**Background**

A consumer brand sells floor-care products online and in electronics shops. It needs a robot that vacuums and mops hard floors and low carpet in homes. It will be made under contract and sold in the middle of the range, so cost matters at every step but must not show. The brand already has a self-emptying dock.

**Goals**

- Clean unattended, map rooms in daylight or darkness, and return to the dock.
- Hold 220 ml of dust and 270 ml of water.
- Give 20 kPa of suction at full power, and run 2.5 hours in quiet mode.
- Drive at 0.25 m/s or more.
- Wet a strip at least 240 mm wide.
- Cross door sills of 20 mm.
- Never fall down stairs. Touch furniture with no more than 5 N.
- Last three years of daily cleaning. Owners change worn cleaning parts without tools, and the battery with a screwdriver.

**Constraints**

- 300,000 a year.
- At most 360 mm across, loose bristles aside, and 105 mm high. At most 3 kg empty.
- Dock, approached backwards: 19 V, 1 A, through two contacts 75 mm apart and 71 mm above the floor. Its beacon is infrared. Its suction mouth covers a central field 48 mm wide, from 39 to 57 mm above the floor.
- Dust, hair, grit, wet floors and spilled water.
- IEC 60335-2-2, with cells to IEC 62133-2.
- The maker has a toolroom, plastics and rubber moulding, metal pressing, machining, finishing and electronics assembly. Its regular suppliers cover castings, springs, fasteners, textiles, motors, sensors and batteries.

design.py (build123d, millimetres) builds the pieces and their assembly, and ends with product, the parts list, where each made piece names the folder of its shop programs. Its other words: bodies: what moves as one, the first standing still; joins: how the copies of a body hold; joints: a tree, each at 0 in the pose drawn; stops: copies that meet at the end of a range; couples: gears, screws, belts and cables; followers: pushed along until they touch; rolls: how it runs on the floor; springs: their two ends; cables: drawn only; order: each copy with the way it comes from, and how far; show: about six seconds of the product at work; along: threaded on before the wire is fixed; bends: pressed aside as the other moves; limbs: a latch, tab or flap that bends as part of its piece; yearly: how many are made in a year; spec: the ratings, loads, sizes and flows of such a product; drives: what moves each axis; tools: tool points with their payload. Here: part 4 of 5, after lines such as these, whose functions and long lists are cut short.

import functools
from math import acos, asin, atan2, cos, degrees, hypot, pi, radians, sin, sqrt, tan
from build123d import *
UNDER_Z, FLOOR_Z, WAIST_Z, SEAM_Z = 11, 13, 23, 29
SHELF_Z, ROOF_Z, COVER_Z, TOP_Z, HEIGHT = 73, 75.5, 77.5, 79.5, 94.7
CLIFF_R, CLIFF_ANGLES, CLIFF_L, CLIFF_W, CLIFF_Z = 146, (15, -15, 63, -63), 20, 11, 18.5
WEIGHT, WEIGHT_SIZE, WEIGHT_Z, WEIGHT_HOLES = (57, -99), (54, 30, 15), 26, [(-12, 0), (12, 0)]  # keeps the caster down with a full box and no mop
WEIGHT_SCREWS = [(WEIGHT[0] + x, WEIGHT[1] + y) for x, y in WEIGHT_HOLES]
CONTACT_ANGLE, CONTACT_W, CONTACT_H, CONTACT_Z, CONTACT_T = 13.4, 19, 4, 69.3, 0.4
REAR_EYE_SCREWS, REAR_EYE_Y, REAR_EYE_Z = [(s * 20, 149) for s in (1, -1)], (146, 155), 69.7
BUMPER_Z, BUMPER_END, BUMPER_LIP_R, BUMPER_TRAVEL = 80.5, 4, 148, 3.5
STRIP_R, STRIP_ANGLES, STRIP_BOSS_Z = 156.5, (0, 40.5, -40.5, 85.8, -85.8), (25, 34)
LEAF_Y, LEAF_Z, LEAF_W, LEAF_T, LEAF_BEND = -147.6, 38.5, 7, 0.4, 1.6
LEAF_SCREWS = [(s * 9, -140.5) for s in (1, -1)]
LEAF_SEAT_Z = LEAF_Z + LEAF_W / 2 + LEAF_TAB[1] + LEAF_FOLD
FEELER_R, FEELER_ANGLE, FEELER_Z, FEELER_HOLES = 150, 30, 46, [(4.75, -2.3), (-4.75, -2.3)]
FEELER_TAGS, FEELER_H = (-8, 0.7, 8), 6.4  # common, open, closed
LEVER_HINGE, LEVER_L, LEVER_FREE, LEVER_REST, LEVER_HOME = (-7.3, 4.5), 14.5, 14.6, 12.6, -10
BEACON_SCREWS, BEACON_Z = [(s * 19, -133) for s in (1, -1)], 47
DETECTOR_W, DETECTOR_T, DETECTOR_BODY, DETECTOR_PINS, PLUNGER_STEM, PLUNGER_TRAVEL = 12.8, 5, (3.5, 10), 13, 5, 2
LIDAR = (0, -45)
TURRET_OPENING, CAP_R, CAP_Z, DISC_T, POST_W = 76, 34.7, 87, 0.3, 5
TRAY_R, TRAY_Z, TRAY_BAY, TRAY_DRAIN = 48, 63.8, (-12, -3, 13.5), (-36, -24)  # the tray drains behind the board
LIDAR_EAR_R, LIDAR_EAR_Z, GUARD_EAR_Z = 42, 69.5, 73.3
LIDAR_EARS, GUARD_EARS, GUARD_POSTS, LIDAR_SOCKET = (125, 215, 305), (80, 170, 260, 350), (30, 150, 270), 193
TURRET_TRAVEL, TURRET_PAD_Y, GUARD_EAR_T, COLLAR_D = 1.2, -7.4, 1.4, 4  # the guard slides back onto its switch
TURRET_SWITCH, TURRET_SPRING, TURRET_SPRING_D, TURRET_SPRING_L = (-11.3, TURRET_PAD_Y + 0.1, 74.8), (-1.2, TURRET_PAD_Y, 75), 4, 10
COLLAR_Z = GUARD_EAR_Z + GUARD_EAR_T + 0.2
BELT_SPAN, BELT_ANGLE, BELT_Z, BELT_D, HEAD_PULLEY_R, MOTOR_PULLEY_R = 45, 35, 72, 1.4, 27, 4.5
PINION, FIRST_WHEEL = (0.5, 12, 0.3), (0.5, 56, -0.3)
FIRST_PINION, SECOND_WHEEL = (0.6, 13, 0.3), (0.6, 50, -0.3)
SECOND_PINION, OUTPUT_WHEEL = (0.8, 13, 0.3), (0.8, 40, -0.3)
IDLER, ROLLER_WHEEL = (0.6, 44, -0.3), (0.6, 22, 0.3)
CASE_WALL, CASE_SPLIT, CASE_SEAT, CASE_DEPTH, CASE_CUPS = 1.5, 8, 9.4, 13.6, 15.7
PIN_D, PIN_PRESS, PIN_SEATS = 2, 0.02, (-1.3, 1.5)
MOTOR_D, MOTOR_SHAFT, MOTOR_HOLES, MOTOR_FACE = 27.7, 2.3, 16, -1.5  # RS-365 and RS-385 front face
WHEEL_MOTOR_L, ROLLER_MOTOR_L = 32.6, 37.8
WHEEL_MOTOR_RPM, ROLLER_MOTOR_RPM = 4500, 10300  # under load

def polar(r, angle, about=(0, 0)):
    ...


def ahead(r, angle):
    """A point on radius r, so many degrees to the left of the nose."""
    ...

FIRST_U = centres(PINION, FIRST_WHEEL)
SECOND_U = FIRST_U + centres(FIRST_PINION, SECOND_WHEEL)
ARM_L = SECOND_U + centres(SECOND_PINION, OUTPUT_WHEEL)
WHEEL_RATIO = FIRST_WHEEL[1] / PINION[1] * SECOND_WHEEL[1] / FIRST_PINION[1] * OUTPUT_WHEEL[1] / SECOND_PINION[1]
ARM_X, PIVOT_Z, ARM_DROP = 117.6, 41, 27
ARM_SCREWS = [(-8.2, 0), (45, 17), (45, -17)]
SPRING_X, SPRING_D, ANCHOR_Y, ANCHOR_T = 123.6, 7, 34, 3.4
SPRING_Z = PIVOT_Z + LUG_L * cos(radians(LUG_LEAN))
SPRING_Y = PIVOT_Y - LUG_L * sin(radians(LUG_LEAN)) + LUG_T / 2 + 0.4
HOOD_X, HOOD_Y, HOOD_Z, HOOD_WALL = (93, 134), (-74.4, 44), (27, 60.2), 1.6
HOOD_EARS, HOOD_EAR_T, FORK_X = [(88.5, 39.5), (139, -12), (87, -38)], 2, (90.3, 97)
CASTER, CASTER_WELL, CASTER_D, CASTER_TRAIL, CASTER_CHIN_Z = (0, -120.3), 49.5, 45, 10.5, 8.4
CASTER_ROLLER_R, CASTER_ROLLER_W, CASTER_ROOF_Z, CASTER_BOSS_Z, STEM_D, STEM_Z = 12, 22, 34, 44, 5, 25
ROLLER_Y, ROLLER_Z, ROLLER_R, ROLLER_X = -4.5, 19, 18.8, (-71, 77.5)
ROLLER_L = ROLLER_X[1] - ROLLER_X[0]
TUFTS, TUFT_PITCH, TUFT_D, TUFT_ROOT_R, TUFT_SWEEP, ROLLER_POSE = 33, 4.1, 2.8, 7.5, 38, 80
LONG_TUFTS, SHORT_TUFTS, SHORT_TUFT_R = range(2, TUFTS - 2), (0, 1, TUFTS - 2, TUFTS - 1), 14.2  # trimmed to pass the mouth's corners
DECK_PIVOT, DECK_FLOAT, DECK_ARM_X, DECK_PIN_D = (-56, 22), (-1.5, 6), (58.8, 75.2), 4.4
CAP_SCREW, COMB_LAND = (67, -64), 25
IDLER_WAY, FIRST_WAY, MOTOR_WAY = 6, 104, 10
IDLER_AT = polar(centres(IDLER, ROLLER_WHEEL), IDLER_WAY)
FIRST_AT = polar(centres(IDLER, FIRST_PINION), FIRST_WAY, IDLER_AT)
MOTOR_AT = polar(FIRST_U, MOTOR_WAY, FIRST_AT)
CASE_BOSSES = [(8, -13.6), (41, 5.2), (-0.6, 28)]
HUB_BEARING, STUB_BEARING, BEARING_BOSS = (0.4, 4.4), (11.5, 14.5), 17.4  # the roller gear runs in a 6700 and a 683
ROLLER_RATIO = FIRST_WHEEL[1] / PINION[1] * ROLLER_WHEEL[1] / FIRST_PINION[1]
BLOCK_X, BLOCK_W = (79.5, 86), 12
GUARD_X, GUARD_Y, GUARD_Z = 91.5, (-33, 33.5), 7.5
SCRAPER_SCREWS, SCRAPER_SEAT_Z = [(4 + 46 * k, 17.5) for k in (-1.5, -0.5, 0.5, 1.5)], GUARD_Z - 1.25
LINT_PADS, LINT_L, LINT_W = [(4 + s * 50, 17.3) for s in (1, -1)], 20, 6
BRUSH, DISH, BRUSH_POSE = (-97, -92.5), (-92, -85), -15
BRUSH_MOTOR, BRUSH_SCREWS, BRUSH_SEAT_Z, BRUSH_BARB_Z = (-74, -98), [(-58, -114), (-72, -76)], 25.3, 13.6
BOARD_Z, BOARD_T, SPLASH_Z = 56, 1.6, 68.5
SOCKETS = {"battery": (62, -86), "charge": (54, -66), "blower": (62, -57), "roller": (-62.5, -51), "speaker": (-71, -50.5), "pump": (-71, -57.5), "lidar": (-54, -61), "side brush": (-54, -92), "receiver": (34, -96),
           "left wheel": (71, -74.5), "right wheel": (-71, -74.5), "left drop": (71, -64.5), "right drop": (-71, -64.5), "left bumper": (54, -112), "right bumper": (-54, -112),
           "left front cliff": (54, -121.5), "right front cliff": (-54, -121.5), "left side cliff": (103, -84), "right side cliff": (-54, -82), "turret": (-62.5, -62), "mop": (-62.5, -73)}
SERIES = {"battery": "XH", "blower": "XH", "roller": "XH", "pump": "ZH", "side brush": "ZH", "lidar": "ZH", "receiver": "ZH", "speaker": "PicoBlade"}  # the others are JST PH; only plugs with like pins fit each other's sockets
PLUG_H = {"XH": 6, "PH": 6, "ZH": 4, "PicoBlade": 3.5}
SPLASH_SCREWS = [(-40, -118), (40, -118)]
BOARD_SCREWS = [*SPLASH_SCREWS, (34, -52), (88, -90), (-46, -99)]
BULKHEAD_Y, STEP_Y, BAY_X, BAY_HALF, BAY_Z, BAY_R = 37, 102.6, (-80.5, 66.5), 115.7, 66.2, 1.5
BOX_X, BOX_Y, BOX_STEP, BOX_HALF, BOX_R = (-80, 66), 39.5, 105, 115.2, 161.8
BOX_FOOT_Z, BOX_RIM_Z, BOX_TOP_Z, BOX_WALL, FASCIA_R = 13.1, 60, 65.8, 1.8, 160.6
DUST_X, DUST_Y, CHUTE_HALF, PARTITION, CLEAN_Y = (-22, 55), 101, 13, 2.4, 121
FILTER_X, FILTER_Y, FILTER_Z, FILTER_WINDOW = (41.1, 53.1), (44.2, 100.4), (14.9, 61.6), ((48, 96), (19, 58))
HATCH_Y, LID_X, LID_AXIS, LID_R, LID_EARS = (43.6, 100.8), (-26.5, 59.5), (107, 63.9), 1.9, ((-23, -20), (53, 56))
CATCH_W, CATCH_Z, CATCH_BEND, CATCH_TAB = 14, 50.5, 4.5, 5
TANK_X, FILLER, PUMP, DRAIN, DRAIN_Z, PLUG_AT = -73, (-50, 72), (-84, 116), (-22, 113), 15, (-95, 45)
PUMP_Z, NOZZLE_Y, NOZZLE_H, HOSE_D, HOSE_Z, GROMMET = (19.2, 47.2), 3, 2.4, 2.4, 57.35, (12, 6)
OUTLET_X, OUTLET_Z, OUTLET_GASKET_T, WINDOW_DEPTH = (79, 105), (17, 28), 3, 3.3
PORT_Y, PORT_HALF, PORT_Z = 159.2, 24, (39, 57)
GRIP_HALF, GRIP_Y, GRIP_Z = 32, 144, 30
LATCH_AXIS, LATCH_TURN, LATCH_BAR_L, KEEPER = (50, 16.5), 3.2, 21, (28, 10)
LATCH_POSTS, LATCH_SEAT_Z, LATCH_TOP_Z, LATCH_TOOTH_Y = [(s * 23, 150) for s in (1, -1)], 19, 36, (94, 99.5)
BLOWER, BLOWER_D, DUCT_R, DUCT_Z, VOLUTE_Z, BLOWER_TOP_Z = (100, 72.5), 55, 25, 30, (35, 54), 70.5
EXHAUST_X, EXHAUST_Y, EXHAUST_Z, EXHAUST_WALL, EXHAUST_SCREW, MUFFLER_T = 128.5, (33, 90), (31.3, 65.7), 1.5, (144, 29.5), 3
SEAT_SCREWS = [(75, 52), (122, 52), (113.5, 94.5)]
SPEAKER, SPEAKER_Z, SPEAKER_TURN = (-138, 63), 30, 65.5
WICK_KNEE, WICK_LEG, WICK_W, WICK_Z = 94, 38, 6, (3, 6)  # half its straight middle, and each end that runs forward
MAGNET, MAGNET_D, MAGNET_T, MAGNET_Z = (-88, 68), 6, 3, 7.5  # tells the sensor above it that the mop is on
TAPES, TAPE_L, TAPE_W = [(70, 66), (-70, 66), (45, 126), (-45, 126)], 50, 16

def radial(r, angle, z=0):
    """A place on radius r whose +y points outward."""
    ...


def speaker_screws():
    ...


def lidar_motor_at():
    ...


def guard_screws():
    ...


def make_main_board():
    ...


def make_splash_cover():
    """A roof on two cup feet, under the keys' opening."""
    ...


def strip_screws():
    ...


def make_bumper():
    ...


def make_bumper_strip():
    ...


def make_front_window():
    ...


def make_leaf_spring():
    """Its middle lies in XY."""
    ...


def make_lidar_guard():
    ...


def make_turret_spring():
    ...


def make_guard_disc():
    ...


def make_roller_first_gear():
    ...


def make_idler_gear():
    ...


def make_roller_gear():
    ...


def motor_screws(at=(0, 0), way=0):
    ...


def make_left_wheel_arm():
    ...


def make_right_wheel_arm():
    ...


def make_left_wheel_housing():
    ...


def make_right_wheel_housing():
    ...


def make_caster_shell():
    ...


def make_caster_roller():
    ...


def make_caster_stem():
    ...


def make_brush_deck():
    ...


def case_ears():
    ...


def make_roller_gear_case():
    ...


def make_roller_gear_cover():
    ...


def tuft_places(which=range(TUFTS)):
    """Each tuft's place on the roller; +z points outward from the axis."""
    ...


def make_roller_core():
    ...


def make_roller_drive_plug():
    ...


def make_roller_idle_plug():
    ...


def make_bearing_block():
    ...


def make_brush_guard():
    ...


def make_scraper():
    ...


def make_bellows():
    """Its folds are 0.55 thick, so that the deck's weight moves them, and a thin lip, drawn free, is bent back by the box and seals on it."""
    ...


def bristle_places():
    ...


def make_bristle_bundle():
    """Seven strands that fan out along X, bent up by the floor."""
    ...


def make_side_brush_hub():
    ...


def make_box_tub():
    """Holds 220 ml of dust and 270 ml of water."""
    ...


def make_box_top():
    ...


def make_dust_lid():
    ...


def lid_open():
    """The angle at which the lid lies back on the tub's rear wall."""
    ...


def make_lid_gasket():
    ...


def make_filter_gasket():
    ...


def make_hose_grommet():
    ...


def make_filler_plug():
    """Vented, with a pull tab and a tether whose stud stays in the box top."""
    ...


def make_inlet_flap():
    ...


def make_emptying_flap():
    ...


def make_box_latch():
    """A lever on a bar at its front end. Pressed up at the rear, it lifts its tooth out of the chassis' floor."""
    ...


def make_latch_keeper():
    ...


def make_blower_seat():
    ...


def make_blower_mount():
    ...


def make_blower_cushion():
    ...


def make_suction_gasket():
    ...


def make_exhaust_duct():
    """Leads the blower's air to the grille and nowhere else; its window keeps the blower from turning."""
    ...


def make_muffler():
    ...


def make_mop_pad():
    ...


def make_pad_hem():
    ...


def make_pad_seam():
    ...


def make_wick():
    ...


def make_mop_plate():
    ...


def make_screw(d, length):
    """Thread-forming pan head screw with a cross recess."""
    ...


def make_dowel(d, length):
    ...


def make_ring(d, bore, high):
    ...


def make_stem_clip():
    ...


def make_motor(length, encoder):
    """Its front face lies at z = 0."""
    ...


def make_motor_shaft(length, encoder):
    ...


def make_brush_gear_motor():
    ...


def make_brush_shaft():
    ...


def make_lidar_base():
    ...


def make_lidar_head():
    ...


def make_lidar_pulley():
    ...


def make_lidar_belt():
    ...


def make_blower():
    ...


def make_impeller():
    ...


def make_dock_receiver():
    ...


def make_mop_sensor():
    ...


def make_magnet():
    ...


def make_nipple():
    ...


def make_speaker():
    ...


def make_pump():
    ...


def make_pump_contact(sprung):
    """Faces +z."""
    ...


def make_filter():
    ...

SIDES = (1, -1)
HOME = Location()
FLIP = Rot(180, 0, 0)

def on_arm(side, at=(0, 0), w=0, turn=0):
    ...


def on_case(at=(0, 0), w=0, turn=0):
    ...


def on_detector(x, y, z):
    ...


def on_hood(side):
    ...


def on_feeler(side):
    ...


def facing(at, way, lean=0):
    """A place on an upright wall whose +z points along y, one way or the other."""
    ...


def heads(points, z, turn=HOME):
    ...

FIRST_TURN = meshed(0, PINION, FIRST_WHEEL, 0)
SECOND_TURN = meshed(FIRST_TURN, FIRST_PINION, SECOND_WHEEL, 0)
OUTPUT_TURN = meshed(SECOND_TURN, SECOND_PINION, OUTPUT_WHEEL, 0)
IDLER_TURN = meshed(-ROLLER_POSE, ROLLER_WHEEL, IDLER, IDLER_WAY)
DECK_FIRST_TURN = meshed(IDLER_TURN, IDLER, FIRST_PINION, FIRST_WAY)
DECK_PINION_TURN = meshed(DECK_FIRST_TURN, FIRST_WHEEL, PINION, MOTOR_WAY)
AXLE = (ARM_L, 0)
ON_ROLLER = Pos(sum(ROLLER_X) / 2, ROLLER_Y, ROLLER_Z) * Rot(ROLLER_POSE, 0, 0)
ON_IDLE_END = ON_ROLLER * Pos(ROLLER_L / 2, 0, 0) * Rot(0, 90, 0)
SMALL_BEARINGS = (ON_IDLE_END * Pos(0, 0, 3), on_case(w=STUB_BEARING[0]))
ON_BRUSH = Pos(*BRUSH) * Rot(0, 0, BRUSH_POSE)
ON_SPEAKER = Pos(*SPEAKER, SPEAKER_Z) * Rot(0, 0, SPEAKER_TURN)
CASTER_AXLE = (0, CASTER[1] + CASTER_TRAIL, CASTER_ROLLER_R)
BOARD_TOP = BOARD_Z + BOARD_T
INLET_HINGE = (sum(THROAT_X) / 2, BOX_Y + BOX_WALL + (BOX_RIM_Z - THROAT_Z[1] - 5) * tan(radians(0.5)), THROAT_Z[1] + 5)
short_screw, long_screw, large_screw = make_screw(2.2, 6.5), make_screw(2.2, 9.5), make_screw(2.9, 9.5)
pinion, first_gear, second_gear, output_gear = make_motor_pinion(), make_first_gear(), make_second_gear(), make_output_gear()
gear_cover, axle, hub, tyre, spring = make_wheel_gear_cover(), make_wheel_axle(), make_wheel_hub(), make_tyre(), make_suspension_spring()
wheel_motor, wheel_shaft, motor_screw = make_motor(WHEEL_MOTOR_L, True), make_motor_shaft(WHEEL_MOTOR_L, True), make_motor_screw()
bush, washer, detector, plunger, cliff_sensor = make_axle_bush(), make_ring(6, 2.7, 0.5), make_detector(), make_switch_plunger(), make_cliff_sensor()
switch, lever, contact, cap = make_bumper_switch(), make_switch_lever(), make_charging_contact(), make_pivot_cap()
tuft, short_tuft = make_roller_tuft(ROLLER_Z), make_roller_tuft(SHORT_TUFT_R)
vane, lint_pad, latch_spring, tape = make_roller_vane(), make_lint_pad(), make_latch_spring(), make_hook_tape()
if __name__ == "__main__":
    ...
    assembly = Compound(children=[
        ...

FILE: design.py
        *[place * make_screw(2.9, 22) for place in heads(WEIGHT_SCREWS, WEIGHT_Z + WEIGHT_SIZE[2])],  # Weight screw
        Pos(0, 0, BOARD_Z) * make_main_board(),  # Main board-1
        HOME * make_splash_cover(),  # Splash cover-1
        *[place * long_screw for place in heads(SPLASH_SCREWS, BOARD_TOP + 1.4) + heads(BOARD_SCREWS[2:], BOARD_TOP)],  # Board screw
        *[radial(CLIFF_R, a) * cliff_sensor for a in CLIFF_ANGLES],  # Cliff sensor
        HOME * make_dock_receiver(),  # Dock receiver-1
        *[place * short_screw for place in heads(BEACON_SCREWS, BEACON_Z + 1.6) + heads(REAR_EYE_SCREWS, REAR_EYE_Z - 1, FLIP)],  # Receiver screw
        ON_SPEAKER * make_speaker(),  # Speaker-1
        *[place * long_screw for place in heads(speaker_screws(), SPEAKER_Z + 1.6)],  # Speaker screw
        HOME * make_bumper(),  # Bumper-1
        HOME * make_bumper_strip(),  # Bumper strip-1
        HOME * make_front_window(),  # Front window-1
        *[place * long_screw for place in heads(strip_screws(), 23, FLIP)],  # Strip screw
        facing((0, LEAF_Y, LEAF_Z), -1) * make_leaf_spring(),  # Leaf spring-1
        *[place * short_screw for place in heads(LEAF_SCREWS, LEAF_SEAT_Z + LEAF_T)],  # Leaf screw
        *[on_feeler(s) * switch for s in SIDES],  # Bumper switch
        *[on_feeler(s) * lever for s in SIDES],  # Switch lever
        *[radial(FEELER_R, s * FEELER_ANGLE, FEELER_Z + FEELER_H) * Pos(*at) * make_screw(2.2, 13) for s in SIDES for at in FEELER_HOLES],  # Switch screw
        Pos(*LIDAR) * make_lidar_base(),  # Lidar base-1
        Pos(*LIDAR) * make_lidar_head(),  # Lidar head-1
        Pos(*lidar_motor_at()) * make_lidar_pulley(),  # Lidar motor pulley-1
        Pos(*LIDAR) * make_lidar_belt(),  # Lidar belt-1
        *[place * short_screw for place in heads([polar(LIDAR_EAR_R, a, LIDAR) for a in LIDAR_EARS], LIDAR_EAR_Z + 1)],  # Lidar screw
        Pos(*LIDAR) * make_lidar_guard(),  # Lidar guard-1
        Pos(*LIDAR, HEIGHT - DISC_T) * make_guard_disc(),  # Guard disc-1
        *[place * washer for place in heads(guard_screws(), COLLAR_Z)],  # Turret washer
        *[place * short_screw for place in heads(guard_screws(), COLLAR_Z + 0.5)],  # Turret screw
        on_detector(*TURRET_SWITCH) * detector,  # Turret switch-1
        on_detector(*TURRET_SWITCH) * plunger,  # Turret plunger-1
        on_detector(*TURRET_SPRING) * make_turret_spring(),  # Turret spring-1
        HOME * make_left_wheel_housing(),  # Left wheel housing-1
        HOME * make_right_wheel_housing(),  # Right wheel housing-1
        *[place * large_screw for s in SIDES for place in heads([(s * x, y) for x, y in HOOD_EARS], HOOD_Z[0] + HOOD_EAR_T)],  # Housing screw
        on_arm(1) * make_left_wheel_arm(),  # Left wheel arm-1
        on_arm(-1) * make_right_wheel_arm(),  # Right wheel arm-1
        *[on_arm(s) * gear_cover for s in SIDES],  # Wheel gear cover
        *[place * short_screw for place in [on_arm(s, at, CASE_SEAT) for s in SIDES for at in ARM_SCREWS] + [on_case(at, CASE_SEAT) for at in CASE_BOSSES]],  # Cover screw
        *[on_arm(s, w=MOTOR_FACE) * wheel_motor for s in SIDES],  # Wheel motor
        *[on_arm(s, w=MOTOR_FACE) * wheel_shaft for s in SIDES],  # Wheel motor rotor
        *[place * motor_screw for place in [on_arm(s, at, CASE_WALL) for s in SIDES for at in motor_screws()] + [on_case(at, CASE_WALL) for at in motor_screws(MOTOR_AT, MOTOR_WAY)]],  # Motor screw
        *[place * pinion for place in (*map(on_arm, SIDES), on_case(MOTOR_AT, turn=DECK_PINION_TURN))],  # Motor pinion
        *[on_arm(s, (FIRST_U, 0), turn=FIRST_TURN) * first_gear for s in SIDES],  # First gear
        *[on_arm(s, (SECOND_U, 0), turn=SECOND_TURN) * second_gear for s in SIDES],  # Second gear
        *[on_arm(s, AXLE, turn=OUTPUT_TURN) * output_gear for s in SIDES],  # Output gear
        *[on_arm(s, (u, 0), seat) * make_dowel(PIN_D, 12) for s in SIDES for u, seat in zip((FIRST_U, SECOND_U), PIN_SEATS)],  # Long gear pin
        *[on_arm(s, AXLE) * bush for s in SIDES],  # Axle bush
        *[on_arm(s, AXLE) * axle for s in SIDES],  # Wheel axle
        *[on_arm(s, AXLE) * hub for s in SIDES],  # Wheel hub
        *[on_arm(s, AXLE) * tyre for s in SIDES],  # Tyre
        *[on_arm(s, w=8.6) * make_dowel(4, 10) for s in SIDES],  # Pivot pin
        *[Pos(s * SPRING_X, SPRING_Y, SPRING_Z) * Rot(-90, 0, 0) * spring for s in SIDES],  # Suspension spring
        *[on_hood(s) * detector for s in SIDES],  # Drop switch
        *[on_hood(s) * plunger for s in SIDES],  # Switch plunger
        Pos(*CASTER) * make_caster_shell(),  # Caster shell-1
        Pos(*CASTER) * make_caster_stem(),  # Caster stem-1
        Pos(*CASTER, CASTER_BOSS_Z + 0.12) * make_stem_clip(),  # Stem clip-1
        Pos(*CASTER_AXLE) * Rot(0, 90, 0) * make_caster_roller(),  # Caster roller-1
        Pos(*CASTER_AXLE) * Rot(0, 90, 0) * Pos(0, 0, -15) * make_dowel(3, 30),  # Caster axle-1
        HOME * make_brush_deck(),  # Brush deck-1
        *[Pos(s * CAP_SCREW[0], CAP_SCREW[1], DECK_PIVOT[1] + 2.4) * cap for s in SIDES],  # Pivot cap
        *[place * short_screw for place in heads([(s * CAP_SCREW[0], CAP_SCREW[1]) for s in SIDES], DECK_PIVOT[1] + 4.4)],  # Cap screw
        on_case() * make_roller_gear_case(),  # Roller gear case-1
        on_case() * make_roller_gear_cover(),  # Roller gear cover-1
        *[on_case(at, CASE_WALL) * long_screw for at in case_ears()],  # Case screw
        on_case(MOTOR_AT, MOTOR_FACE, MOTOR_WAY) * make_motor(ROLLER_MOTOR_L, False),  # Roller motor-1
        on_case(MOTOR_AT, MOTOR_FACE) * make_motor_shaft(ROLLER_MOTOR_L, False),  # Roller motor rotor-1
        *[on_case(at) * make_dowel(PIN_D, 14) for at in (FIRST_AT, IDLER_AT)],  # Roller gear pin
        on_case(FIRST_AT, turn=DECK_FIRST_TURN) * make_roller_first_gear(),  # Roller first gear-1
        on_case(IDLER_AT, turn=IDLER_TURN) * make_idler_gear(),  # Idler gear-1
        on_case(turn=-ROLLER_POSE) * make_roller_gear(),  # Roller gear-1
        on_case(w=HUB_BEARING[0]) * make_ring(12.3, 10, 4),  # Hub bearing inner ring-1
        on_case(w=HUB_BEARING[0]) * make_ring(15, 12.4, 4),  # Hub bearing outer ring-1
        ON_ROLLER * make_roller_core(),  # Roller core-1
        *[ON_ROLLER * turn * vane for turn in (HOME, FLIP)],  # Roller vane
        *[ON_ROLLER * place * tuft for place in tuft_places(LONG_TUFTS)],  # Roller tuft
        *[ON_ROLLER * place * short_tuft for place in tuft_places(SHORT_TUFTS)],  # Short tuft
        ON_ROLLER * Pos(-ROLLER_L / 2, 0, 0) * Rot(0, -90, 0) * make_roller_drive_plug(),  # Roller drive plug-1
        ON_IDLE_END * make_roller_idle_plug(),  # Roller idle plug-1
        ON_IDLE_END * Pos(0, 0, -7) * make_dowel(3, 14),  # Roller pin-1
        *[place * make_ring(4.3, 3, 3) for place in SMALL_BEARINGS],  # Bearing inner ring
        *[place * make_ring(7, 4.4, 3) for place in SMALL_BEARINGS],  # Bearing outer ring

        Pos(BLOCK_X[0], ROLLER_Y, ROLLER_Z) * Rot(0, 90, 0) * make_bearing_block(),  # Bearing block-1
        HOME * make_brush_guard(),  # Brush guard-1
        HOME * make_scraper(),  # Scraper-1
        *[place * short_screw for place in heads(SCRAPER_SCREWS, SCRAPER_SEAT_Z, FLIP)],  # Scraper screw
        *[place * lint_pad for place in heads(LINT_PADS, GUARD_Z - 2)],  # Lint pad
        HOME * make_bellows(),  # Bellows-1
        Pos(*BRUSH) * make_brush_gear_motor(),  # Side brush gear motor-1
        ON_BRUSH * make_brush_shaft(),  # Side brush shaft-1
        *[place * short_screw for place in heads(BRUSH_SCREWS, BRUSH_SEAT_Z + 1.8)],  # Gear motor screw
        ON_BRUSH * make_side_brush_hub(),  # Side brush hub-1
        *[ON_BRUSH * place * make_bristle_bundle() for place in bristle_places()],  # Bristle bundle
        HOME * make_blower_seat(),  # Blower seat-1
        *[place * long_screw for place in heads(SEAT_SCREWS, DUCT_Z + 1.8)],  # Seat screw
        Pos(*BLOWER) * make_blower_mount(),  # Blower mount-1
        Pos(*BLOWER) * make_blower(),  # Blower-1
        Pos(*BLOWER) * make_impeller(),  # Blower impeller-1
        Pos(*BLOWER, BLOWER_TOP_Z) * make_blower_cushion(),  # Blower cushion-1
        HOME * make_exhaust_duct(),  # Exhaust duct-1
        Plane.YZ.offset(EXHAUST_X + EXHAUST_WALL).location * make_muffler(),  # Muffler-1
        Pos(*EXHAUST_SCREW, EXHAUST_Z[0] + EXHAUST_WALL + 0.3) * long_screw,  # Duct screw-1
        facing((0, STEP_Y + 0.6 + OUTLET_GASKET_T, 0), -1) * make_suction_gasket(),  # Suction gasket-1
        facing((PLUG_AT[0], STEP_Y + 0.6, PLUG_AT[1]), 1) * make_pump_contact(True),  # Spring contact-1
        HOME * make_box_tub(),  # Box tub-1
        HOME * make_box_top(),  # Box top-1
        HOME * make_dust_lid(),  # Dust lid-1
        *[Pos(x, *LID_AXIS) * Rot(0, 90 * s, 0) * make_dowel(PIN_D, 8) for x, s in zip((LID_EARS[0][0], LID_EARS[1][1]), SIDES)],  # Lid pin
        Pos(0, 0, BOX_RIM_Z + BOX_WALL) * make_lid_gasket(),  # Lid gasket-1
        HOME * make_filter(),  # Filter-1
        Plane.YZ.offset(FILTER_X[1]).location * make_filter_gasket(),  # Filter gasket-1
        Pos(TANK_X - 0.8, PUMP[1], HOSE_Z) * Plane.YZ.location * make_hose_grommet(),  # Hose grommet-1
        Pos(*FILLER, BOX_RIM_Z + BOX_WALL) * make_filler_plug(),  # Filler plug-1
        facing(INLET_HINGE, 1, 0.5) * make_inlet_flap(),  # Inlet flap-1
        facing((0, PORT_Y, PORT_Z[1] - 0.5), 1) * make_emptying_flap(),  # Emptying flap-1
        Pos(*DRAIN, DRAIN_Z) * make_nipple(),  # Outlet nipple-1
        Pos(*PUMP) * make_pump(),  # Pump-1
        facing((PLUG_AT[0], BOX_STEP, PLUG_AT[1]), -1) * make_pump_contact(False),  # Contact pad-1
        HOME * make_box_latch(),  # Box latch-1
        Pos(0, LATCH_AXIS[0], LATCH_AXIS[1] - 3.1) * make_latch_keeper(),  # Latch keeper-1
        *[place * latch_spring for place in heads(LATCH_POSTS, LATCH_SEAT_Z)],  # Latch spring
        *[place * washer for place in heads(LATCH_POSTS, LATCH_TOP_Z)],  # Latch washer
        *[place * short_screw for place in heads(LATCH_POSTS, LATCH_TOP_Z + 0.5)],  # Latch screw
        HOME * make_mop_plate(),  # Mop plate-1
        Pos(*MAGNET, MAGNET_Z) * make_magnet(),  # Mop magnet-1
        Pos(*MAGNET, FLOOR_Z) * make_mop_sensor(),  # Mop sensor-1
        Pos(0, 0, WICK_Z[0]) * make_wick(),  # Wick-1
        *[Pos(*at) * tape for at in TAPES],  # Hook tape
        HOME * make_mop_pad(),  # Mop pad-1
        HOME * make_pad_hem(),  # Pad hem-1
        HOME * make_pad_seam(),  # Pad seam-1
    ])


# The product

X, Y, UP, DOWN = [1, 0, 0], [0, 1, 0], [0, 0, 1], [0, 0, -1]
BACK, FORE, LEFT, RIGHT = Y, [0, -1, 0], X, [-1, 0, 0]
BOX_PULL, FLAP_OPEN, LID_OPEN = 190, 70, round(lid_open(), 1)
SHELL, BLACK, GREY = "#3a3a3c plastic", "#262627 plastic", "#8f9092 plastic"


def copies(name, *numbers):
    return [f"{name}-{n}" for n in numbers or (1,)]


def made(*rows):
    return {name: {"folder": name.lower().replace(" ", "_"), "material": material, "finish": finish, **dict(*more)} for name, material, finish, *more in rows}


def bought(what, finish, grams, **more):
    return {"bought": what, "finish": finish, "grams": grams, **more}


def put(names, way=None, travel=None, **more):
    return {"put": names if isinstance(names, list) else [names], **({"from": list(way), "travel": travel} if way else {}), **more}


def point(place):
    return [round(v, 3) for v in place.position]


def hinge(name, on, moves, at, axis, **more):
    return {"name": name, "type": "hinge", "on": on, "moves": moves, "at": list(at), "axis": axis, **more}


def geared(follows, drive, ratio, follower, driver):
    return {"follows": follows, "drive": drive, "ratio": -ratio, "between": [follower, driver]}


MOTOR_THREADS = [{"male": False, "d": 2.5, "pitch": 0.45, "from": [x, y, 0], "to": [x, y, -4]} for x, y in motor_screws()]
WHEEL_MOTOR = "brushed DC motor RS-365, 12 V 6 W, 4800 rpm, with Hall encoder and knurled shaft"
ROLLER_MOTOR = "brushed DC motor RS-385, 14.4 V 18 W, 11000 rpm, with knurled shaft"
BRUSH_UNIT = "side brush gear motor 14.4 V 2 W, 50:1 spur gearbox, 180 rpm"
LIDAR_UNIT = "triangulation lidar 5 V 1.5 W with belt motor"
BLOWER_UNIT = "brushless blower motor 14.4 V 70 W, 20 kPa, with driver"
DETECTOR_UNIT = "plunger detector switch with return spring, trips 0.5 in, 2 mm travel, 30 V 0.1 A"
FEELER_UNIT = "long-travel lever detector switch, 6 mm travel, 30 V 0.1 A"
HUB_BEARING_UNIT = "sealed ball bearing 6700-2RS, 10 x 15 x 4"

pieces = made(
    ("Chassis", "ABS", BLACK), ("Top shell", "ABS", SHELL), ("Top cover", "PC-ABS", SHELL), ("Key pad", "silicone", "#232325 rubber"),
    ("Charging contact", "brass C260", "nickel"), ("Battery door", "ABS", BLACK), ("Battery pad", "foam", "black foam"),
    ("Nose weight", "mild steel S235", "zinc steel"), ("Main board", "FR4", "green"), ("Splash cover", "PP", "#d9dcdf plastic"),
    ("Bumper", "PC-ABS", SHELL), ("Bumper strip", "ABS", SHELL), ("Front window", "PC", "#050506 plastic"), ("Rear window", "PC", "#050506 plastic"),
    ("Leaf spring", "stainless spring steel 301", "stainless steel", {"flexible": True}),
    ("Lidar guard", "PC-ABS", SHELL), ("Guard disc", "aluminium 1050-H14", "#4a4a4d anodised aluminium"), ("Turret spring", "stainless steel 304", "stainless steel"),
    ("Left wheel housing", "ABS", BLACK), ("Right wheel housing", "ABS", BLACK), ("Left wheel arm", "PA6-GF30", SHELL), ("Right wheel arm", "PA6-GF30", SHELL), ("Wheel gear cover", "PA6-GF30", SHELL),
    ("Motor pinion", "acetal (POM)", "white plastic"), ("First gear", "PA6", "#e6dfc8 plastic"), ("Second gear", "acetal (POM)", "white plastic"), ("Output gear", "PA6", "#e6dfc8 plastic"),
    ("Wheel axle", "cold-heading steel C10C", "zinc steel"), ("Wheel hub", "ABS", BLACK), ("Tyre", "TPE", "#2b2b2c rubber"), ("Suspension spring", "stainless steel 304", "stainless steel"),
    ("Caster shell", "acetal (POM)", SHELL), ("Caster stem", "cold-heading steel C10C", "zinc steel"), ("Caster roller", "PA6", BLACK),
    ("Brush deck", "ABS", BLACK), ("Pivot cap", "acetal (POM)", "white plastic"), ("Roller gear case", "PA6-GF30", BLACK), ("Roller gear cover", "PA6-GF30", BLACK),
    ("Roller first gear", "PA6", "#e6dfc8 plastic"), ("Idler gear", "acetal (POM)", "white plastic"), ("Roller gear", "PA6", "#e6dfc8 plastic"),
    ("Roller core", "ABS", "#c99a55 plastic"), ("Roller vane", "TPE", "#c99a55 rubber"), ("Roller drive plug", "acetal (POM)", BLACK), ("Roller idle plug", "acetal (POM)", BLACK), ("Bearing block", "acetal (POM)", GREY),
    ("Brush guard", "ABS", "#303032 plastic"), ("Scraper", "TPE", "#343436 rubber"), ("Lint pad", "felt", "#7c7c7e felt"), ("Bellows", "silicone", "#4a4a4c rubber"),
    ("Side brush hub", "TPE", "#2e2e30 rubber"),
    ("Blower seat", "ABS", BLACK), ("Exhaust duct", "ABS", BLACK), ("Blower mount", "silicone", "#4a4a4c rubber"), ("Blower cushion", "foam", "black foam"), ("Muffler", "foam", "black foam"), ("Suction gasket", "foam", "black foam"),
    ("Box tub", "ABS", "#38383b plastic"), ("Box top", "ABS", "#38383b plastic"), ("Dust lid", "ABS", "#55565a plastic"), ("Filler plug", "silicone", "#77787a rubber"),
    ("Inlet flap", "rubber EPDM", "black rubber"), ("Emptying flap", "rubber EPDM", "black rubber"), ("Box latch", "acetal (POM)", "#48484b plastic"), ("Latch spring", "stainless steel 304", "stainless steel"),
    ("Lid gasket", "foam", "black foam"), ("Filter gasket", "foam", "black foam"), ("Hose grommet", "silicone", "#77787a rubber"), ("Latch keeper", "ABS", "#38383b plastic"),
    ("Mop plate", "ABS", "#77787a plastic"), ("Wick", "felt", "white felt"), ("Mop pad", "fabric", "#c4c4c6 fabric"))
pieces |= {f"{use} screw": {"bought": f"TAPPING {size}", **({"finish": "blackened steel"} if use in ("Shell", "Door", "Strip", "Scraper") else {})} for size, uses in {
    "2.2x6.5": ("Contact", "Receiver", "Leaf", "Lidar", "Turret", "Cap", "Cover", "Scraper", "Gear motor", "Latch"), "2.2x9.5": ("Door", "Board", "Speaker", "Strip", "Case", "Seat", "Duct"),
    "2.2x13": ("Switch",), "2.9x9.5": ("Housing",), "2.9x13": ("Shell",), "2.9x22": ("Weight",)}.items() for use in uses}
pieces |= {name: {"bought": size} for name, size in {
    "Motor screw": "ISO7045 M2.5x6", "Pivot pin": "ISO2338 4x10", "Caster axle": "ISO2338 3x30", "Roller pin": "ISO2338 3x14",
    "Stem clip": "DIN6799 4", "Latch washer": "ISO7089 M2.5", "Turret washer": "ISO7089 M2.5", "Mop magnet": "MAGNET 6x3", "Bearing inner ring": "BEARING 683", "Bearing outer ring": "BEARING 683"}.items()}
pieces |= {
    "Battery": bought("Li-ion battery pack, four 18650 cells, 14.4 V 3200 mAh, with protection board, thermistor and socket", "#2f62b5 plastic", 200),
    "Wheel motor": bought(WHEEL_MOTOR, "zinc steel", 57, threads=MOTOR_THREADS), "Wheel motor rotor": bought(WHEEL_MOTOR, "steel", 3),
    "Roller motor": bought(ROLLER_MOTOR, "zinc steel", 78, threads=MOTOR_THREADS), "Roller motor rotor": bought(ROLLER_MOTOR, "steel", 1.6),
    "Side brush gear motor": bought(BRUSH_UNIT, BLACK, 58), "Side brush shaft": bought(BRUSH_UNIT, "white plastic", 3),
    "Lidar base": bought(LIDAR_UNIT, BLACK, 70), "Lidar head": bought(LIDAR_UNIT, "#141415 plastic", 48), "Lidar motor pulley": bought(LIDAR_UNIT, "brass", 1.8),
    "Lidar belt": bought("round drive belt 1.4 x 185", "black rubber", 0.4, material="rubber NBR"),  # stretched 8 % on its pulleys
    "Blower": bought(BLOWER_UNIT, BLACK, 98), "Blower impeller": bought(BLOWER_UNIT, BLACK, 20),
    "Pump": bought("micro water pump 5 V 1 W with check valve", "white plastic", 18),
    "Spring contact": bought("two-pole spring contact, 2 A", BLACK, 1), "Contact pad": bought("two-pole contact pad, 2 A", BLACK, 1),
    "Cliff sensor": bought("infrared cliff sensor 3.3 V", "#1b1b20 plastic", 2), "Dock receiver": bought("infrared dock receiver module 3.3 V", "#15151a plastic", 6),
    "Rear receiver": bought("two-eyed infrared dock receiver module 3.3 V", "#15151a plastic", 2), "Mop sensor": bought("Hall sensor module 3.3 V", BLACK, 0.6),
    "Outlet nipple": bought("barbed hose nipple for 1.5 mm bore, with 3 mm spigot", "white plastic", 0.1, material="ABS"),
    "Bumper switch": bought(FEELER_UNIT, BLACK, 1.6), "Switch lever": bought(FEELER_UNIT, "stainless steel", 0.2),
    **{name: bought(DETECTOR_UNIT, BLACK, 0.6) for name in ("Drop switch", "Turret switch")}, **{name: bought(DETECTOR_UNIT, "white plastic", 0.02) for name in ("Switch plunger", "Turret plunger")},
    "Speaker": bought("boxed speaker 8 ohm 1 W", BLACK, 12),
    "Filter": bought("pleated HEPA filter cartridge with mesh pre-screen and finger ledge, 56 x 47 x 19", "white", 9),
    "Lid pin": bought("pin 2 x 8, knurled at one end", "stainless steel", 0.2, material="stainless steel 304"),
    **{name: bought(f"ground pin 2 x {length}, knurled at one end", "stainless steel", 0.3, material="stainless steel 304") for name, length in (("Long gear pin", 12), ("Roller gear pin", 14))},
    "Hub bearing inner ring": bought(HUB_BEARING_UNIT, "steel", 0.8), "Hub bearing outer ring": bought(HUB_BEARING_UNIT, "steel", 1.1),
    "Axle bush": bought("sintered bronze bush 6 x 10 x 10, flange 14 x 2", "bronze", 4, material="sintered bronze"),
    "Roller tuft": bought("nylon bristle tuft 2.8 x 11, folded round its anchor staple", "#2a2724 plastic", 0.04, flexible=True, material="PA6"),
    "Short tuft": bought("nylon bristle tuft 2.8 x 7, folded round its anchor staple", "#2a2724 plastic", 0.02, flexible=True, material="PA6"),
    "Bristle bundle": bought("nylon bristle bundle, 74 long", "#c9c9cb plastic", 0.4, flexible=True, material="PA6"),
    "Pad hem": bought("polyester thread, sewn as an overlock hem", "#a9a9ab fabric", 2, material="fabric"), "Pad seam": bought("polyester thread, sewn as a lockstitch seam", "#8c8c8e fabric", 0.05, material="fabric"),
    "Hook tape": bought("hook-and-loop tape 16 x 50, hook side self-adhesive", "white fabric", 0.4, material="fabric"),
}

TUFT_COPIES = copies("Roller tuft", *range(1, 2 * len(LONG_TUFTS) + 1)) + copies("Short tuft", *range(1, 2 * len(SHORT_TUFTS) + 1))
bodies, joints, couples, followers, stops, springs, drives, modules = {"chassis": ["Chassis-1"]}, [], [], [], [], [], [], []
joins = [["Top cover-1", "Top shell-1", "snap"], ["Battery pad-1", "Chassis-1", "glue"], ["Battery door-1", "Chassis-1", "snap"], ["Guard disc-1", "Lidar guard-1", "glue"],
         *[[sensor, "Chassis-1", "press"] for sensor in copies("Cliff sensor", 1, 2, 3, 4)], ["Spring contact-1", "Chassis-1", "glue"],
         ["Front window-1", "Bumper-1", "glue"], ["Rear window-1", "Top shell-1", "glue"], ["Turret switch-1", "Top shell-1", "press"],
         ["Caster stem-1", "Caster shell-1", "press"], ["Caster axle-1", "Caster shell-1", "snap"],
         *[[pin, "Roller gear case-1", "press"] for pin in copies("Roller gear pin", 1, 2)], ["Motor pinion-3", "Roller motor rotor-1", "press"],
         ["Hub bearing outer ring-1", "Roller gear case-1", "press"], ["Hub bearing inner ring-1", "Roller gear-1", "press"],
         ["Bearing outer ring-2", "Roller gear cover-1", "press"], ["Bearing inner ring-2", "Roller gear-1", "press"],
         *[[vane, "Roller core-1", "overmould"] for vane in copies("Roller vane", 1, 2)], *[[plug, "Roller core-1", "press"] for plug in ("Roller drive plug-1", "Roller idle plug-1")],
         *[[tuft, "Roller core-1", "press"] for tuft in TUFT_COPIES],  # each tuft's staple bites into the wall of its hole
         ["Roller pin-1", "Roller idle plug-1", "press"], ["Bearing inner ring-1", "Roller pin-1", "press"], ["Bearing outer ring-1", "Bearing block-1", "press"],
         ["Brush guard-1", "Brush deck-1", "snap"], *[[pad, "Brush guard-1", "glue"] for pad in copies("Lint pad", 1, 2)],
         ["Side brush hub-1", "Side brush shaft-1", "snap"], *[["Side brush hub-1", bundle, "overmould"] for bundle in copies("Bristle bundle", 1, 2, 3)],
         ["Blower cushion-1", "Blower-1", "glue"], ["Muffler-1", "Exhaust duct-1", "glue"], ["Suction gasket-1", "Chassis-1", "glue"], ["Blower mount-1", "Blower-1", "press"],
         ["Blower seat-1", "Chassis-1", "glue"],  # a bead that seals the duct
         ["Lid gasket-1", "Box top-1", "glue"], ["Filter gasket-1", "Filter-1", "glue"], ["Latch keeper-1", "Box tub-1", "glue"],
         *[[pin, "Dust lid-1", "press"] for pin in copies("Lid pin", 1, 2)], ["Wick-1", "Mop plate-1", "glue"],
         ["Box top-1", "Box tub-1", "weld"], ["Filler plug-1", "Box top-1", "snap"], ["Inlet flap-1", "Box tub-1", "glue"], ["Emptying flap-1", "Box tub-1", "glue"],
         ["Pump-1", "Box tub-1", "press"], ["Outlet nipple-1", "Box tub-1", "glue"], ["Mop sensor-1", "Chassis-1", "glue"], ["Mop magnet-1", "Mop plate-1", "glue"],
         ["Contact pad-1", "Box tub-1", "glue"], ["Mop plate-1", "Chassis-1", "snap"], ["Pad hem-1", "Mop pad-1", "sew"], ["Pad seam-1", "Mop pad-1", "sew"],
         *[join for tape in copies("Hook tape", 1, 2, 3, 4) for join in ([tape, "Mop plate-1", "glue"], [tape, "Mop pad-1", "sew"])]]

for n, (side, hand) in enumerate(zip(SIDES, ("left", "right")), 1):
    arm, housing, out, back = f"{hand.title()} wheel arm-1", f"{hand.title()} wheel housing-1", [side, 0, 0], [-side, 0, 0]
    one = lambda name: f"{name}-{n}"
    some = lambda name, count: copies(name, *range(count * (n - 1) + 1, count * n + 1))
    pins = some("Long gear pin", 2)
    bodies |= {f"{hand} arm": [arm, one("Wheel gear cover"), one("Wheel motor"), one("Axle bush"), *pins, *some("Motor screw", 2), *some("Cover screw", 3)],
               f"{hand} wheel": [one("Wheel hub"), one("Tyre"), one("Wheel axle"), one("Output gear")], f"{hand} second gear": [one("Second gear")],
               f"{hand} first gear": [one("First gear")], f"{hand} rotor": [one("Wheel motor rotor"), one("Motor pinion")], f"{hand} plunger": [one("Switch plunger")], f"{hand} lever": [one("Switch lever")]}
    joins += [[one("Axle bush"), arm, "press"], *[[pin, arm, "press"] for pin in pins], [one("Motor pinion"), one("Wheel motor rotor"), "press"], [one("Tyre"), one("Wheel hub"), "overmould"],
              [one("Wheel axle"), one("Output gear"), "press"], [one("Wheel axle"), one("Wheel hub"), "press"], [one("Pivot pin"), housing, "press"], [one("Drop switch"), housing, "press"]]
    joints += [hinge(f"{hand} drop", "chassis", f"{hand} arm", point(on_arm(side)), X, range=[-ARM_DROP, 0], lifted=True),
               {"name": f"{hand} plunger", "type": "slide", "on": "chassis", "moves": f"{hand} plunger", "at": point(on_hood(side) * Pos(0, 0, PLUNGER_STEM)), "axis": BACK, "range": [0, PLUNGER_TRAVEL]},
               hinge(f"{hand} lever", "chassis", f"{hand} lever", point(on_feeler(side) * Pos(*LEVER_HINGE)), [0, 0, side], range=[LEVER_HOME - LEVER_REST, LEVER_FREE - LEVER_REST]),
               *[hinge(f"{hand} {part}", f"{hand} arm", f"{hand} {part}", point(on_arm(side, (u, 0), 5)), X) for part, u in (("wheel", ARM_L), ("second gear", SECOND_U), ("first gear", FIRST_U), ("rotor", 0))]]
    couples += [geared(f"{hand} second gear", f"{hand} wheel", OUTPUT_WHEEL[1] / SECOND_PINION[1], one("Second gear"), one("Output gear")),
                geared(f"{hand} first gear", f"{hand} second gear", SECOND_WHEEL[1] / FIRST_PINION[1], one("First gear"), one("Second gear")),
                geared(f"{hand} rotor", f"{hand} first gear", FIRST_WHEEL[1] / PINION[1], one("Motor pinion"), one("First gear"))]
    followers += [{"joint": f"{hand} plunger", "between": [one("Switch plunger"), arm], "toward": -1}, {"joint": f"{hand} lever", "between": [one("Switch lever"), "Bumper-1"], "toward": 1}]
    stops += [{"joint": f"{hand} drop", "at": at, "between": [arm, housing]} for at in (0, -ARM_DROP)]
    stops += [{"joint": f"{hand} plunger", "at": at, "between": [one("Switch plunger"), one("Drop switch")]} for at in (0, PLUNGER_TRAVEL)]
    springs += [{"copy": one("Suspension spring"), "from": [f"{hand} arm", [side * SPRING_X, SPRING_Y, SPRING_Z]], "to": ["chassis", [side * SPRING_X, ANCHOR_Y, SPRING_Z]]}]
    drives += [{"joint": f"{hand} wheel", "by": [one("Wheel motor"), one("Wheel motor rotor")], "rated": 0.15, "peak": 0.5, "speed": round(6 * WHEEL_MOTOR_RPM / WHEEL_RATIO)}]
    modules += [{"group": f"{hand} motor", "steps": [put([one("Wheel motor"), one("Wheel motor rotor")]), put(one("Motor pinion"), out, 8)]},
                {"group": f"{hand} wheel", "steps": [put(one("Wheel hub")), put(one("Tyre"), out, 25), put(one("Wheel axle"), back, 35)]},  # the tyre is moulded in place
                {"group": f"{hand} hood", "steps": [put(housing), put([one("Drop switch"), one("Switch plunger")], UP, 8)]},
                {"group": f"{hand} module", "steps": [
                    put(arm), put(one("Axle bush"), out, 18), put(f"@{hand} motor", back, 40), put(some("Motor screw", 2), out, 18), put(pins, out, 15), put(one("First gear"), out, 15),
                    put(one("Second gear"), out, 15), put(one("Output gear"), out, 15), put(f"@{hand} wheel", back, 45), put(one("Wheel gear cover"), out, 12), put(some("Cover screw", 3), out, 14),
                    put(f"@{hand} hood", UP, 50), put(one("Pivot pin"), out, 12), put(one("Suspension spring"), UP, 15)]}]

bodies |= {
    "bumper": ["Bumper-1", "Bumper strip-1", "Front window-1", *copies("Strip screw", 1, 2, 3, 4, 5)],
    "caster": ["Caster shell-1", "Caster stem-1", "Stem clip-1", "Caster axle-1"], "caster roller": ["Caster roller-1"],
    "deck": ["Brush deck-1", "Roller gear case-1", "Roller gear cover-1", "Roller motor-1", "Hub bearing outer ring-1", "Bearing block-1", "Brush guard-1", "Scraper-1", *copies("Roller gear pin", 1, 2), *copies("Bearing outer ring", 1, 2),
             *copies("Motor screw", 5, 6), *copies("Cover screw", 7, 8, 9), *copies("Case screw", 1, 2), *copies("Scraper screw", 1, 2, 3, 4), *copies("Lint pad", 1, 2)],
    "roller": ["Roller core-1", "Roller gear-1", "Roller drive plug-1", "Roller idle plug-1", "Roller pin-1", "Hub bearing inner ring-1", *copies("Bearing inner ring", 1, 2), *copies("Roller vane", 1, 2), *TUFT_COPIES],
    "roller idler": ["Idler gear-1"], "roller first gear": ["Roller first gear-1"], "roller rotor": ["Roller motor rotor-1", "Motor pinion-3"],
    "side brush": ["Side brush shaft-1", "Side brush hub-1", *copies("Bristle bundle", 1, 2, 3)],
    "turret": ["Lidar guard-1", "Guard disc-1"], "turret plunger": ["Turret plunger-1"], "lidar head": ["Lidar head-1"], "lidar pulley": ["Lidar motor pulley-1"], "impeller": ["Blower impeller-1"],
    "box": ["Box tub-1", "Box top-1", "Filter-1", "Filler plug-1", "Inlet flap-1", "Emptying flap-1", "Pump-1", "Contact pad-1", *copies("Latch spring", 1, 2),
            "Lid gasket-1", "Filter gasket-1", "Hose grommet-1", "Outlet nipple-1", "Latch keeper-1"],
    "latch": ["Box latch-1", *copies("Latch washer", 1, 2), *copies("Latch screw", 1, 2)], "lid": ["Dust lid-1", *copies("Lid pin", 1, 2)]}
joints += [
    {"name": "bumper", "type": "slide", "on": "chassis", "moves": "bumper", "at": [0, -STRIP_R, SEAM_Z], "axis": BACK, "range": [0, BUMPER_TRAVEL]},  # a knock from the side also rocks it about its tongue
    {"name": "turret", "type": "slide", "on": "chassis", "moves": "turret", "at": [*LIDAR, GUARD_EAR_Z], "axis": BACK, "range": [0, TURRET_TRAVEL]},
    {"name": "turret plunger", "type": "slide", "on": "chassis", "moves": "turret plunger", "at": point(on_detector(*TURRET_SWITCH) * Pos(0, 0, PLUNGER_STEM)), "axis": BACK, "range": [0, PLUNGER_TRAVEL]},
    hinge("caster swivel", "chassis", "caster", [*CASTER, CASTER_ROOF_Z + 4], UP), hinge("caster roller", "caster", "caster roller", CASTER_AXLE, X),
    hinge("deck float", "chassis", "deck", [0, *DECK_PIVOT], X, range=list(DECK_FLOAT), holds_by="load", lifted=True), hinge("roller", "deck", "roller", point(ON_ROLLER), X),
    *[hinge(f"roller {part}", "deck", f"roller {part}", point(on_case(at, 5)), X) for part, at in (("idler", IDLER_AT), ("first gear", FIRST_AT), ("rotor", MOTOR_AT))],
    hinge("side brush", "chassis", "side brush", [*BRUSH, BRUSH_SEAT_Z], UP), hinge("lidar", "chassis", "lidar head", [*LIDAR, BELT_Z], UP),
    hinge("lidar motor", "chassis", "lidar pulley", [*lidar_motor_at(), TRAY_Z], UP), hinge("blower", "chassis", "impeller", [*BLOWER, VOLUTE_Z[1]], UP),
    {"name": "box", "type": "slide", "on": "chassis", "moves": "box", "at": [0, BOX_STEP, 40], "axis": BACK, "range": [0, BOX_PULL], "comes_out": True, "after": {"box latch": LATCH_TURN}, "holds_by": ["Box latch-1", "Chassis-1"]},
    hinge("box latch", "box", "latch", [0, *LATCH_AXIS], X, range=[0, LATCH_TURN]),
    hinge("dust lid", "box", "lid", [sum(DUST_X) / 2, *LID_AXIS], RIGHT, range=[0, LID_OPEN], after={"box latch": LATCH_TURN, "box": BOX_PULL, "lid catch": CATCH_BEND}, holds_by=["Dust lid-1", "Box tub-1"])]
couples += [geared("roller idler", "roller", ROLLER_WHEEL[1] / IDLER[1], "Idler gear-1", "Roller gear-1"), geared("roller first gear", "roller idler", IDLER[1] / FIRST_PINION[1], "Roller first gear-1", "Idler gear-1"),
            geared("roller rotor", "roller first gear", FIRST_WHEEL[1] / PINION[1], "Motor pinion-3", "Roller first gear-1"),
            {"follows": "lidar motor", "drive": "lidar", "between": ["Lidar motor pulley-1", "Lidar head-1"], "belt": "Lidar belt-1"}]
stops += [{"joint": "deck float", "at": DECK_FLOAT[0], "between": ["Brush deck-1", "Chassis-1"]}, {"joint": "deck float", "at": DECK_FLOAT[1], "between": ["Brush deck-1", "Top shell-1"]},
          {"joint": "bumper", "at": 0, "between": ["Bumper-1", "Top shell-1"]}, {"joint": "bumper", "at": BUMPER_TRAVEL, "between": ["Bumper-1", "Chassis-1"]},
          {"joint": "box latch", "at": 0, "between": ["Latch washer-1", "Box tub-1"]}, {"joint": "box latch", "at": LATCH_TURN, "between": ["Box latch-1", "Box tub-1"]},
          {"joint": "dust lid", "at": 0, "between": ["Dust lid-1", "Lid gasket-1"]}, {"joint": "dust lid", "at": LID_OPEN, "between": ["Dust lid-1", "Box tub-1"]}]
stops += [{"joint": "turret", "at": at, "between": ["Lidar guard-1", "Top shell-1"]} for at in (0, TURRET_TRAVEL)]
stops += [{"joint": "turret plunger", "at": at, "between": ["Turret plunger-1", "Turret switch-1"]} for at in (0, PLUNGER_TRAVEL)]
followers += [{"joint": "turret plunger", "between": ["Turret plunger-1", "Lidar guard-1"], "toward": -1}]
springs += [{"copy": "Turret spring-1", "from": ["turret", list(TURRET_SPRING)], "to": ["chassis", point(on_detector(*TURRET_SPRING) * Pos(0, 0, TURRET_SPRING_L))]}]
springs += [{"copy": f"Latch spring-{n}", "from": ["latch", [*at, LATCH_SEAT_Z]], "to": ["box", [*at, GRIP_Z]]} for n, at in enumerate(LATCH_POSTS, 1)]
drives += [{"joint": "roller", "by": ["Roller motor-1", "Roller motor rotor-1"], "rated": 0.06, "peak": 0.1, "speed": round(6 * ROLLER_MOTOR_RPM / ROLLER_RATIO)},
           {"joint": "side brush", "by": ["Side brush gear motor-1", "Side brush shaft-1"], "rated": 0.02, "peak": 0.05, "speed": 1080},
           {"joint": "lidar", "by": ["Lidar base-1", "Lidar motor pulley-1"], "rated": 0.003, "peak": 0.005, "speed": 1800},
           {"joint": "blower", "by": ["Blower-1", "Blower impeller-1"], "rated": 0.008, "peak": 0.01, "speed": 360000}]

outward = lambda place: [round(v, 4) for v in Plane(place).z_dir]
order = [
    *modules,
    {"group": "roller motor", "steps": [put(["Roller motor-1", "Roller motor rotor-1"]), put("Motor pinion-3", RIGHT, 8)]},
    {"group": "roller case", "steps": [put("Roller gear case-1"), put(copies("Roller gear pin", 1, 2), RIGHT, 16), put(["Hub bearing outer ring-1", "Hub bearing inner ring-1"], RIGHT, 10), put("Roller gear-1", RIGHT, 15)]},
    {"group": "roller cover", "steps": [put("Roller gear cover-1"), put(["Bearing outer ring-2", "Bearing inner ring-2"], LEFT, 8)]},
    {"group": "deck", "steps": [
        put("Brush deck-1"), put("@roller case", RIGHT, 15), put(copies("Case screw", 1, 2), RIGHT, 20), put("@roller motor", LEFT, 12), put(copies("Motor screw", 5, 6), RIGHT, 18),
        put("Roller first gear-1", RIGHT, 15), put("Idler gear-1", RIGHT, 15), put("@roller cover", RIGHT, 15), put(copies("Cover screw", 7, 8, 9), RIGHT, 14)]},
    {"group": "bearing block", "steps": [put("Bearing block-1"), put(["Bearing outer ring-1", "Bearing inner ring-1"], RIGHT, 8)]},
    {"group": "roller", "steps": [
        put("Roller core-1"), *[put(f"Roller vane-{n}", outward(ON_ROLLER * turn), 15) for n, turn in ((1, HOME), (2, FLIP))],  # moulded in place
        *[put(name, outward(ON_ROLLER * place), 12) for name, place in zip(TUFT_COPIES, tuft_places(LONG_TUFTS) + tuft_places(SHORT_TUFTS))],
        put("Roller drive plug-1", RIGHT, 12), put("Roller idle plug-1", LEFT, 12), put("Roller pin-1", LEFT, 14), put("@bearing block", LEFT, 8)]},
    {"group": "guard", "steps": [put("Brush guard-1"), put("Scraper-1", DOWN, 8), put(copies("Scraper screw", 1, 2, 3, 4), DOWN, 10), put(copies("Lint pad", 1, 2), DOWN, 8)]},
    {"group": "caster roller", "steps": [put("Caster roller-1"), put("Caster axle-1", LEFT, 30)]},
    {"group": "caster", "steps": [put("Caster shell-1"), put("Caster stem-1", UP, 12), put("@caster roller", DOWN, 28)]},
    {"group": "side brush", "steps": [put("Side brush hub-1"), *[put(f"Bristle bundle-{n}", list(Plane(ON_BRUSH * place).x_dir), 8) for n, place in enumerate(bristle_places(), 1)]]},  # the hub is moulded round them
    {"group": "exhaust", "steps": [put("Exhaust duct-1"), put("Muffler-1", LEFT, 30)]},
    {"group": "blower", "steps": [put(["Blower-1", "Blower impeller-1"]), put("Blower mount-1", DOWN, 10), put("Blower cushion-1", UP, 5), put("@exhaust", LEFT, 8)]},
    {"group": "top shell", "steps": [
        put("Top shell-1"), *[put(f"Charging contact-{n}", [*ahead(1, 180 - s * CONTACT_ANGLE), 0], 18) for n, s in enumerate(SIDES, 1)], put(copies("Contact screw", 1, 2), DOWN, 50),
        put("Rear window-1", path=[[0, -5, 0], [0, 0, -55]]), put("Rear receiver-1", DOWN, 50), put(copies("Receiver screw", 3, 4), DOWN, 50)]},
    {"group": "bumper", "steps": [put("Bumper-1"), put("Front window-1", BACK, 12)]},
    {"group": "turret", "steps": [put("Lidar guard-1"), put("Guard disc-1", UP, 5)]},
    {"group": "filter", "steps": [put("Filter-1"), put("Filter gasket-1", LEFT, 5)]},
    {"group": "box", "steps": [
        put("Box tub-1"), put("Inlet flap-1", UP, 45), put("Emptying flap-1", BACK, 6), put("Contact pad-1", FORE, 8), put("Pump-1", UP, 50), put("Outlet nipple-1", UP, 50), put("Hose grommet-1", UP, 14),
        put(copies("Latch spring", 1, 2), DOWN, 22), put("Box latch-1", DOWN, 28), put("Latch keeper-1", DOWN, 6), put(copies("Latch washer", 1, 2), UP, 32), put(copies("Latch screw", 1, 2), UP, 38),
        put("Box top-1", UP, 20), put("Filler plug-1", UP, 12), put("Lid gasket-1", UP, 6), put("@filter", UP, 55), put("Dust lid-1", path=[[0, -1.2, 0], [0, 0, 22]]), put("Lid pin-1", RIGHT, 10), put("Lid pin-2", LEFT, 10)]},
    {"group": "pad", "steps": [put("Mop pad-1"), put("Pad hem-1", in_place="threaded"), put("Pad seam-1", in_place="threaded")]},
    {"group": "mop", "steps": [put("Mop plate-1"), put("Mop magnet-1", UP, 6), put("Wick-1", DOWN, 6), put(copies("Hook tape", 1, 2, 3, 4), DOWN, 5), put("@pad", DOWN, 12)]},
    put("Chassis-1"), put(copies("Cliff sensor", 1, 2, 3, 4), UP, 50), put("@caster", DOWN, 40), put("Stem clip-1", RIGHT, 8), put("Leaf spring-1", UP, 30), put(copies("Leaf screw", 1, 2), UP, 25),
    put("Dock receiver-1", UP, 25), put(copies("Receiver screw", 1, 2), UP, 25),
    put("@left module", UP, 70), put("@right module", UP, 70), put(copies("Housing screw", *range(1, 7)), UP, 55),
    put("@deck", UP, 65), put(copies("Pivot cap", 1, 2), UP, 50), put(copies("Cap screw", 1, 2), UP, 55), put("Bellows-1", BACK, 25), put("Suction gasket-1", BACK, 10), put("Spring contact-1", BACK, 10),
    put(["Side brush gear motor-1", "Side brush shaft-1"], UP, 65), put(copies("Gear motor screw", 1, 2), UP, 55), *[put([f"Bumper switch-{n}", f"Switch lever-{n}"], UP, 25) for n in (1, 2)],

    put(copies("Switch screw", 1, 2, 3, 4), UP, 30), put("Blower seat-1", UP, 45), put(copies("Seat screw", 1, 2, 3), UP, 50), put("@blower", UP, 45), put("Duct screw-1", UP, 45),
    put("Mop sensor-1", UP, 60), put("Speaker-1", UP, 45), put(copies("Speaker screw", 1, 2), UP, 50),
    put("Nose weight-1", UP, 45), put(copies("Weight screw", 1, 2), UP, 45), put("Main board-1", UP, 25), put("Splash cover-1", UP, 20), put(copies("Board screw", *range(1, len(BOARD_SCREWS) + 1)), UP, 25),
    put("@box", path=[[0, 0, 2], [0, BOX_PULL, 0]]),  # in use it slides straight in, and the latch's ramp lifts the tooth
    put("@top shell", UP, 60), put(copies("Shell screw", *range(1, 7)), DOWN, 65), put("@bumper", UP, 60), put("Bumper strip-1", DOWN, 30), put(copies("Strip screw", 1, 2, 3, 4, 5), DOWN, 35),
    put(["Lidar base-1", "Lidar head-1", "Lidar motor pulley-1"], UP, 35), put("Lidar belt-1", in_place="wound"), put(copies("Lidar screw", 1, 2, 3), UP, 30),
    put(["Turret switch-1", "Turret plunger-1"], UP, 10), put("@turret", UP, 25), put(copies("Turret washer", 1, 2, 3, 4), UP, 25), put(copies("Turret screw", 1, 2, 3, 4), UP, 30), put("Turret spring-1", UP, 10),
    put("Key pad-1", UP, 25), put("Top cover-1", UP, 32), put("Battery pad-1", DOWN, 55), put("Battery-1", DOWN, 55), put("Battery door-1", DOWN, 25), put(copies("Door screw", 1, 2), DOWN, 25),
    put("@roller", path=[[3.7, 0, 0], [0, 0, -45]]), put("@guard", DOWN, 32),  # the guard is hooked in at the rear and swung up
    put("@side brush", DOWN, 20), put("@mop", DOWN, 25)]

bends = [["Leaf spring-1", "Bumper-1"], *[["Bellows-1", other] for other in ("Brush deck-1", "Brush guard-1", "Box tub-1")],
         *[[bundle, wheel] for bundle in copies("Bristle bundle", 1, 2, 3) for wheel in ("Caster roller-1", "Tyre-2")]]
limbs = [{"name": "inlet flap", "of": "Inlet flap-1", "box": [[-30, -30, -1], [30, -4, 2]], "at": [INLET_HINGE[0], INLET_HINGE[1] + 0.5, INLET_HINGE[2] - 4], "axis": X, "range": [0, FLAP_OPEN]},
         {"name": "emptying flap", "of": "Emptying flap-1", "box": [[-30, -30, -1], [30, -4, 2]], "at": [0, PORT_Y + 0.5, PORT_Z[1] - 4.5], "axis": X, "range": [0, FLAP_OPEN]},
         {"name": "lid catch", "of": "Dust lid-1", "box": [[LID_X[0], BOX_Y - 3 - CATCH_TAB, CATCH_Z - 5], [LID_X[1], BOX_Y + 2, LID_AXIS[1] - 0.4]], "at": [sum(DUST_X) / 2, BOX_Y - 0.7, LID_AXIS[1] - 0.4], "axis": RIGHT, "range": [0, CATCH_BEND]}]


def headings(corners):
    return [(b - a).normalized() for a, b in zip(corners, corners[1:])]


def cable(d, finish, *way, on="chassis", to=None, carried=1):
    """A lead through the corners of its way, each rounded to a radius of 3.2 diameters; its last points may ride on another body."""
    corners = [Vector(corner) for corner in way]
    legs = headings(corners)
    points = [(corners[0], legs[0])]
    for corner, before, after in zip(corners[1:], legs, legs[1:]):
        reach = 3.2 * d * tan(radians(before.get_angle(after)) / 2)
        points += [(corner - before * reach, before), (corner + after * reach, after)]
    points.append((corners[-1], legs[-1]))
    owners = [on] * (len(points) - carried) + [to or on] * carried
    return {"d": d, "finish": finish, "through": [[body, [round(v, 2) for v in at], [round(v, 3) for v in heading]] for body, (at, heading) in zip(owners, points)]}


def pair(d, finishes, *way, across=FORE, **more):
    """Two leads, out and back, side by side along one way. Signal cores run with them and are not drawn"""
    corners = [Vector(corner) for corner in way]
    legs = headings(corners)
    offsets = [Vector(across) * (d + 0.15)]
    for before, after in zip(legs, [*legs[1:], legs[-1]]):
        mitre = before + after
        offsets.append(offsets[-1] - before * (offsets[-1].dot(mitre) / before.dot(mitre)))
    return [cable(d, finish, *[corner + offset * side for corner, offset in zip(corners, offsets)], **more) for side, finish in zip(SIDES, finishes)]


def socket(name, z, along=0):
    """A lead rises from its plug on the board to height z."""
    x, y = SOCKETS[name]
    return (x, y + along, BOARD_TOP + PLUG_H[SERIES.get(name, "PH")]), (x, y + along, z)


def down(at, z, end):
    return (*at, z), (*at, end)
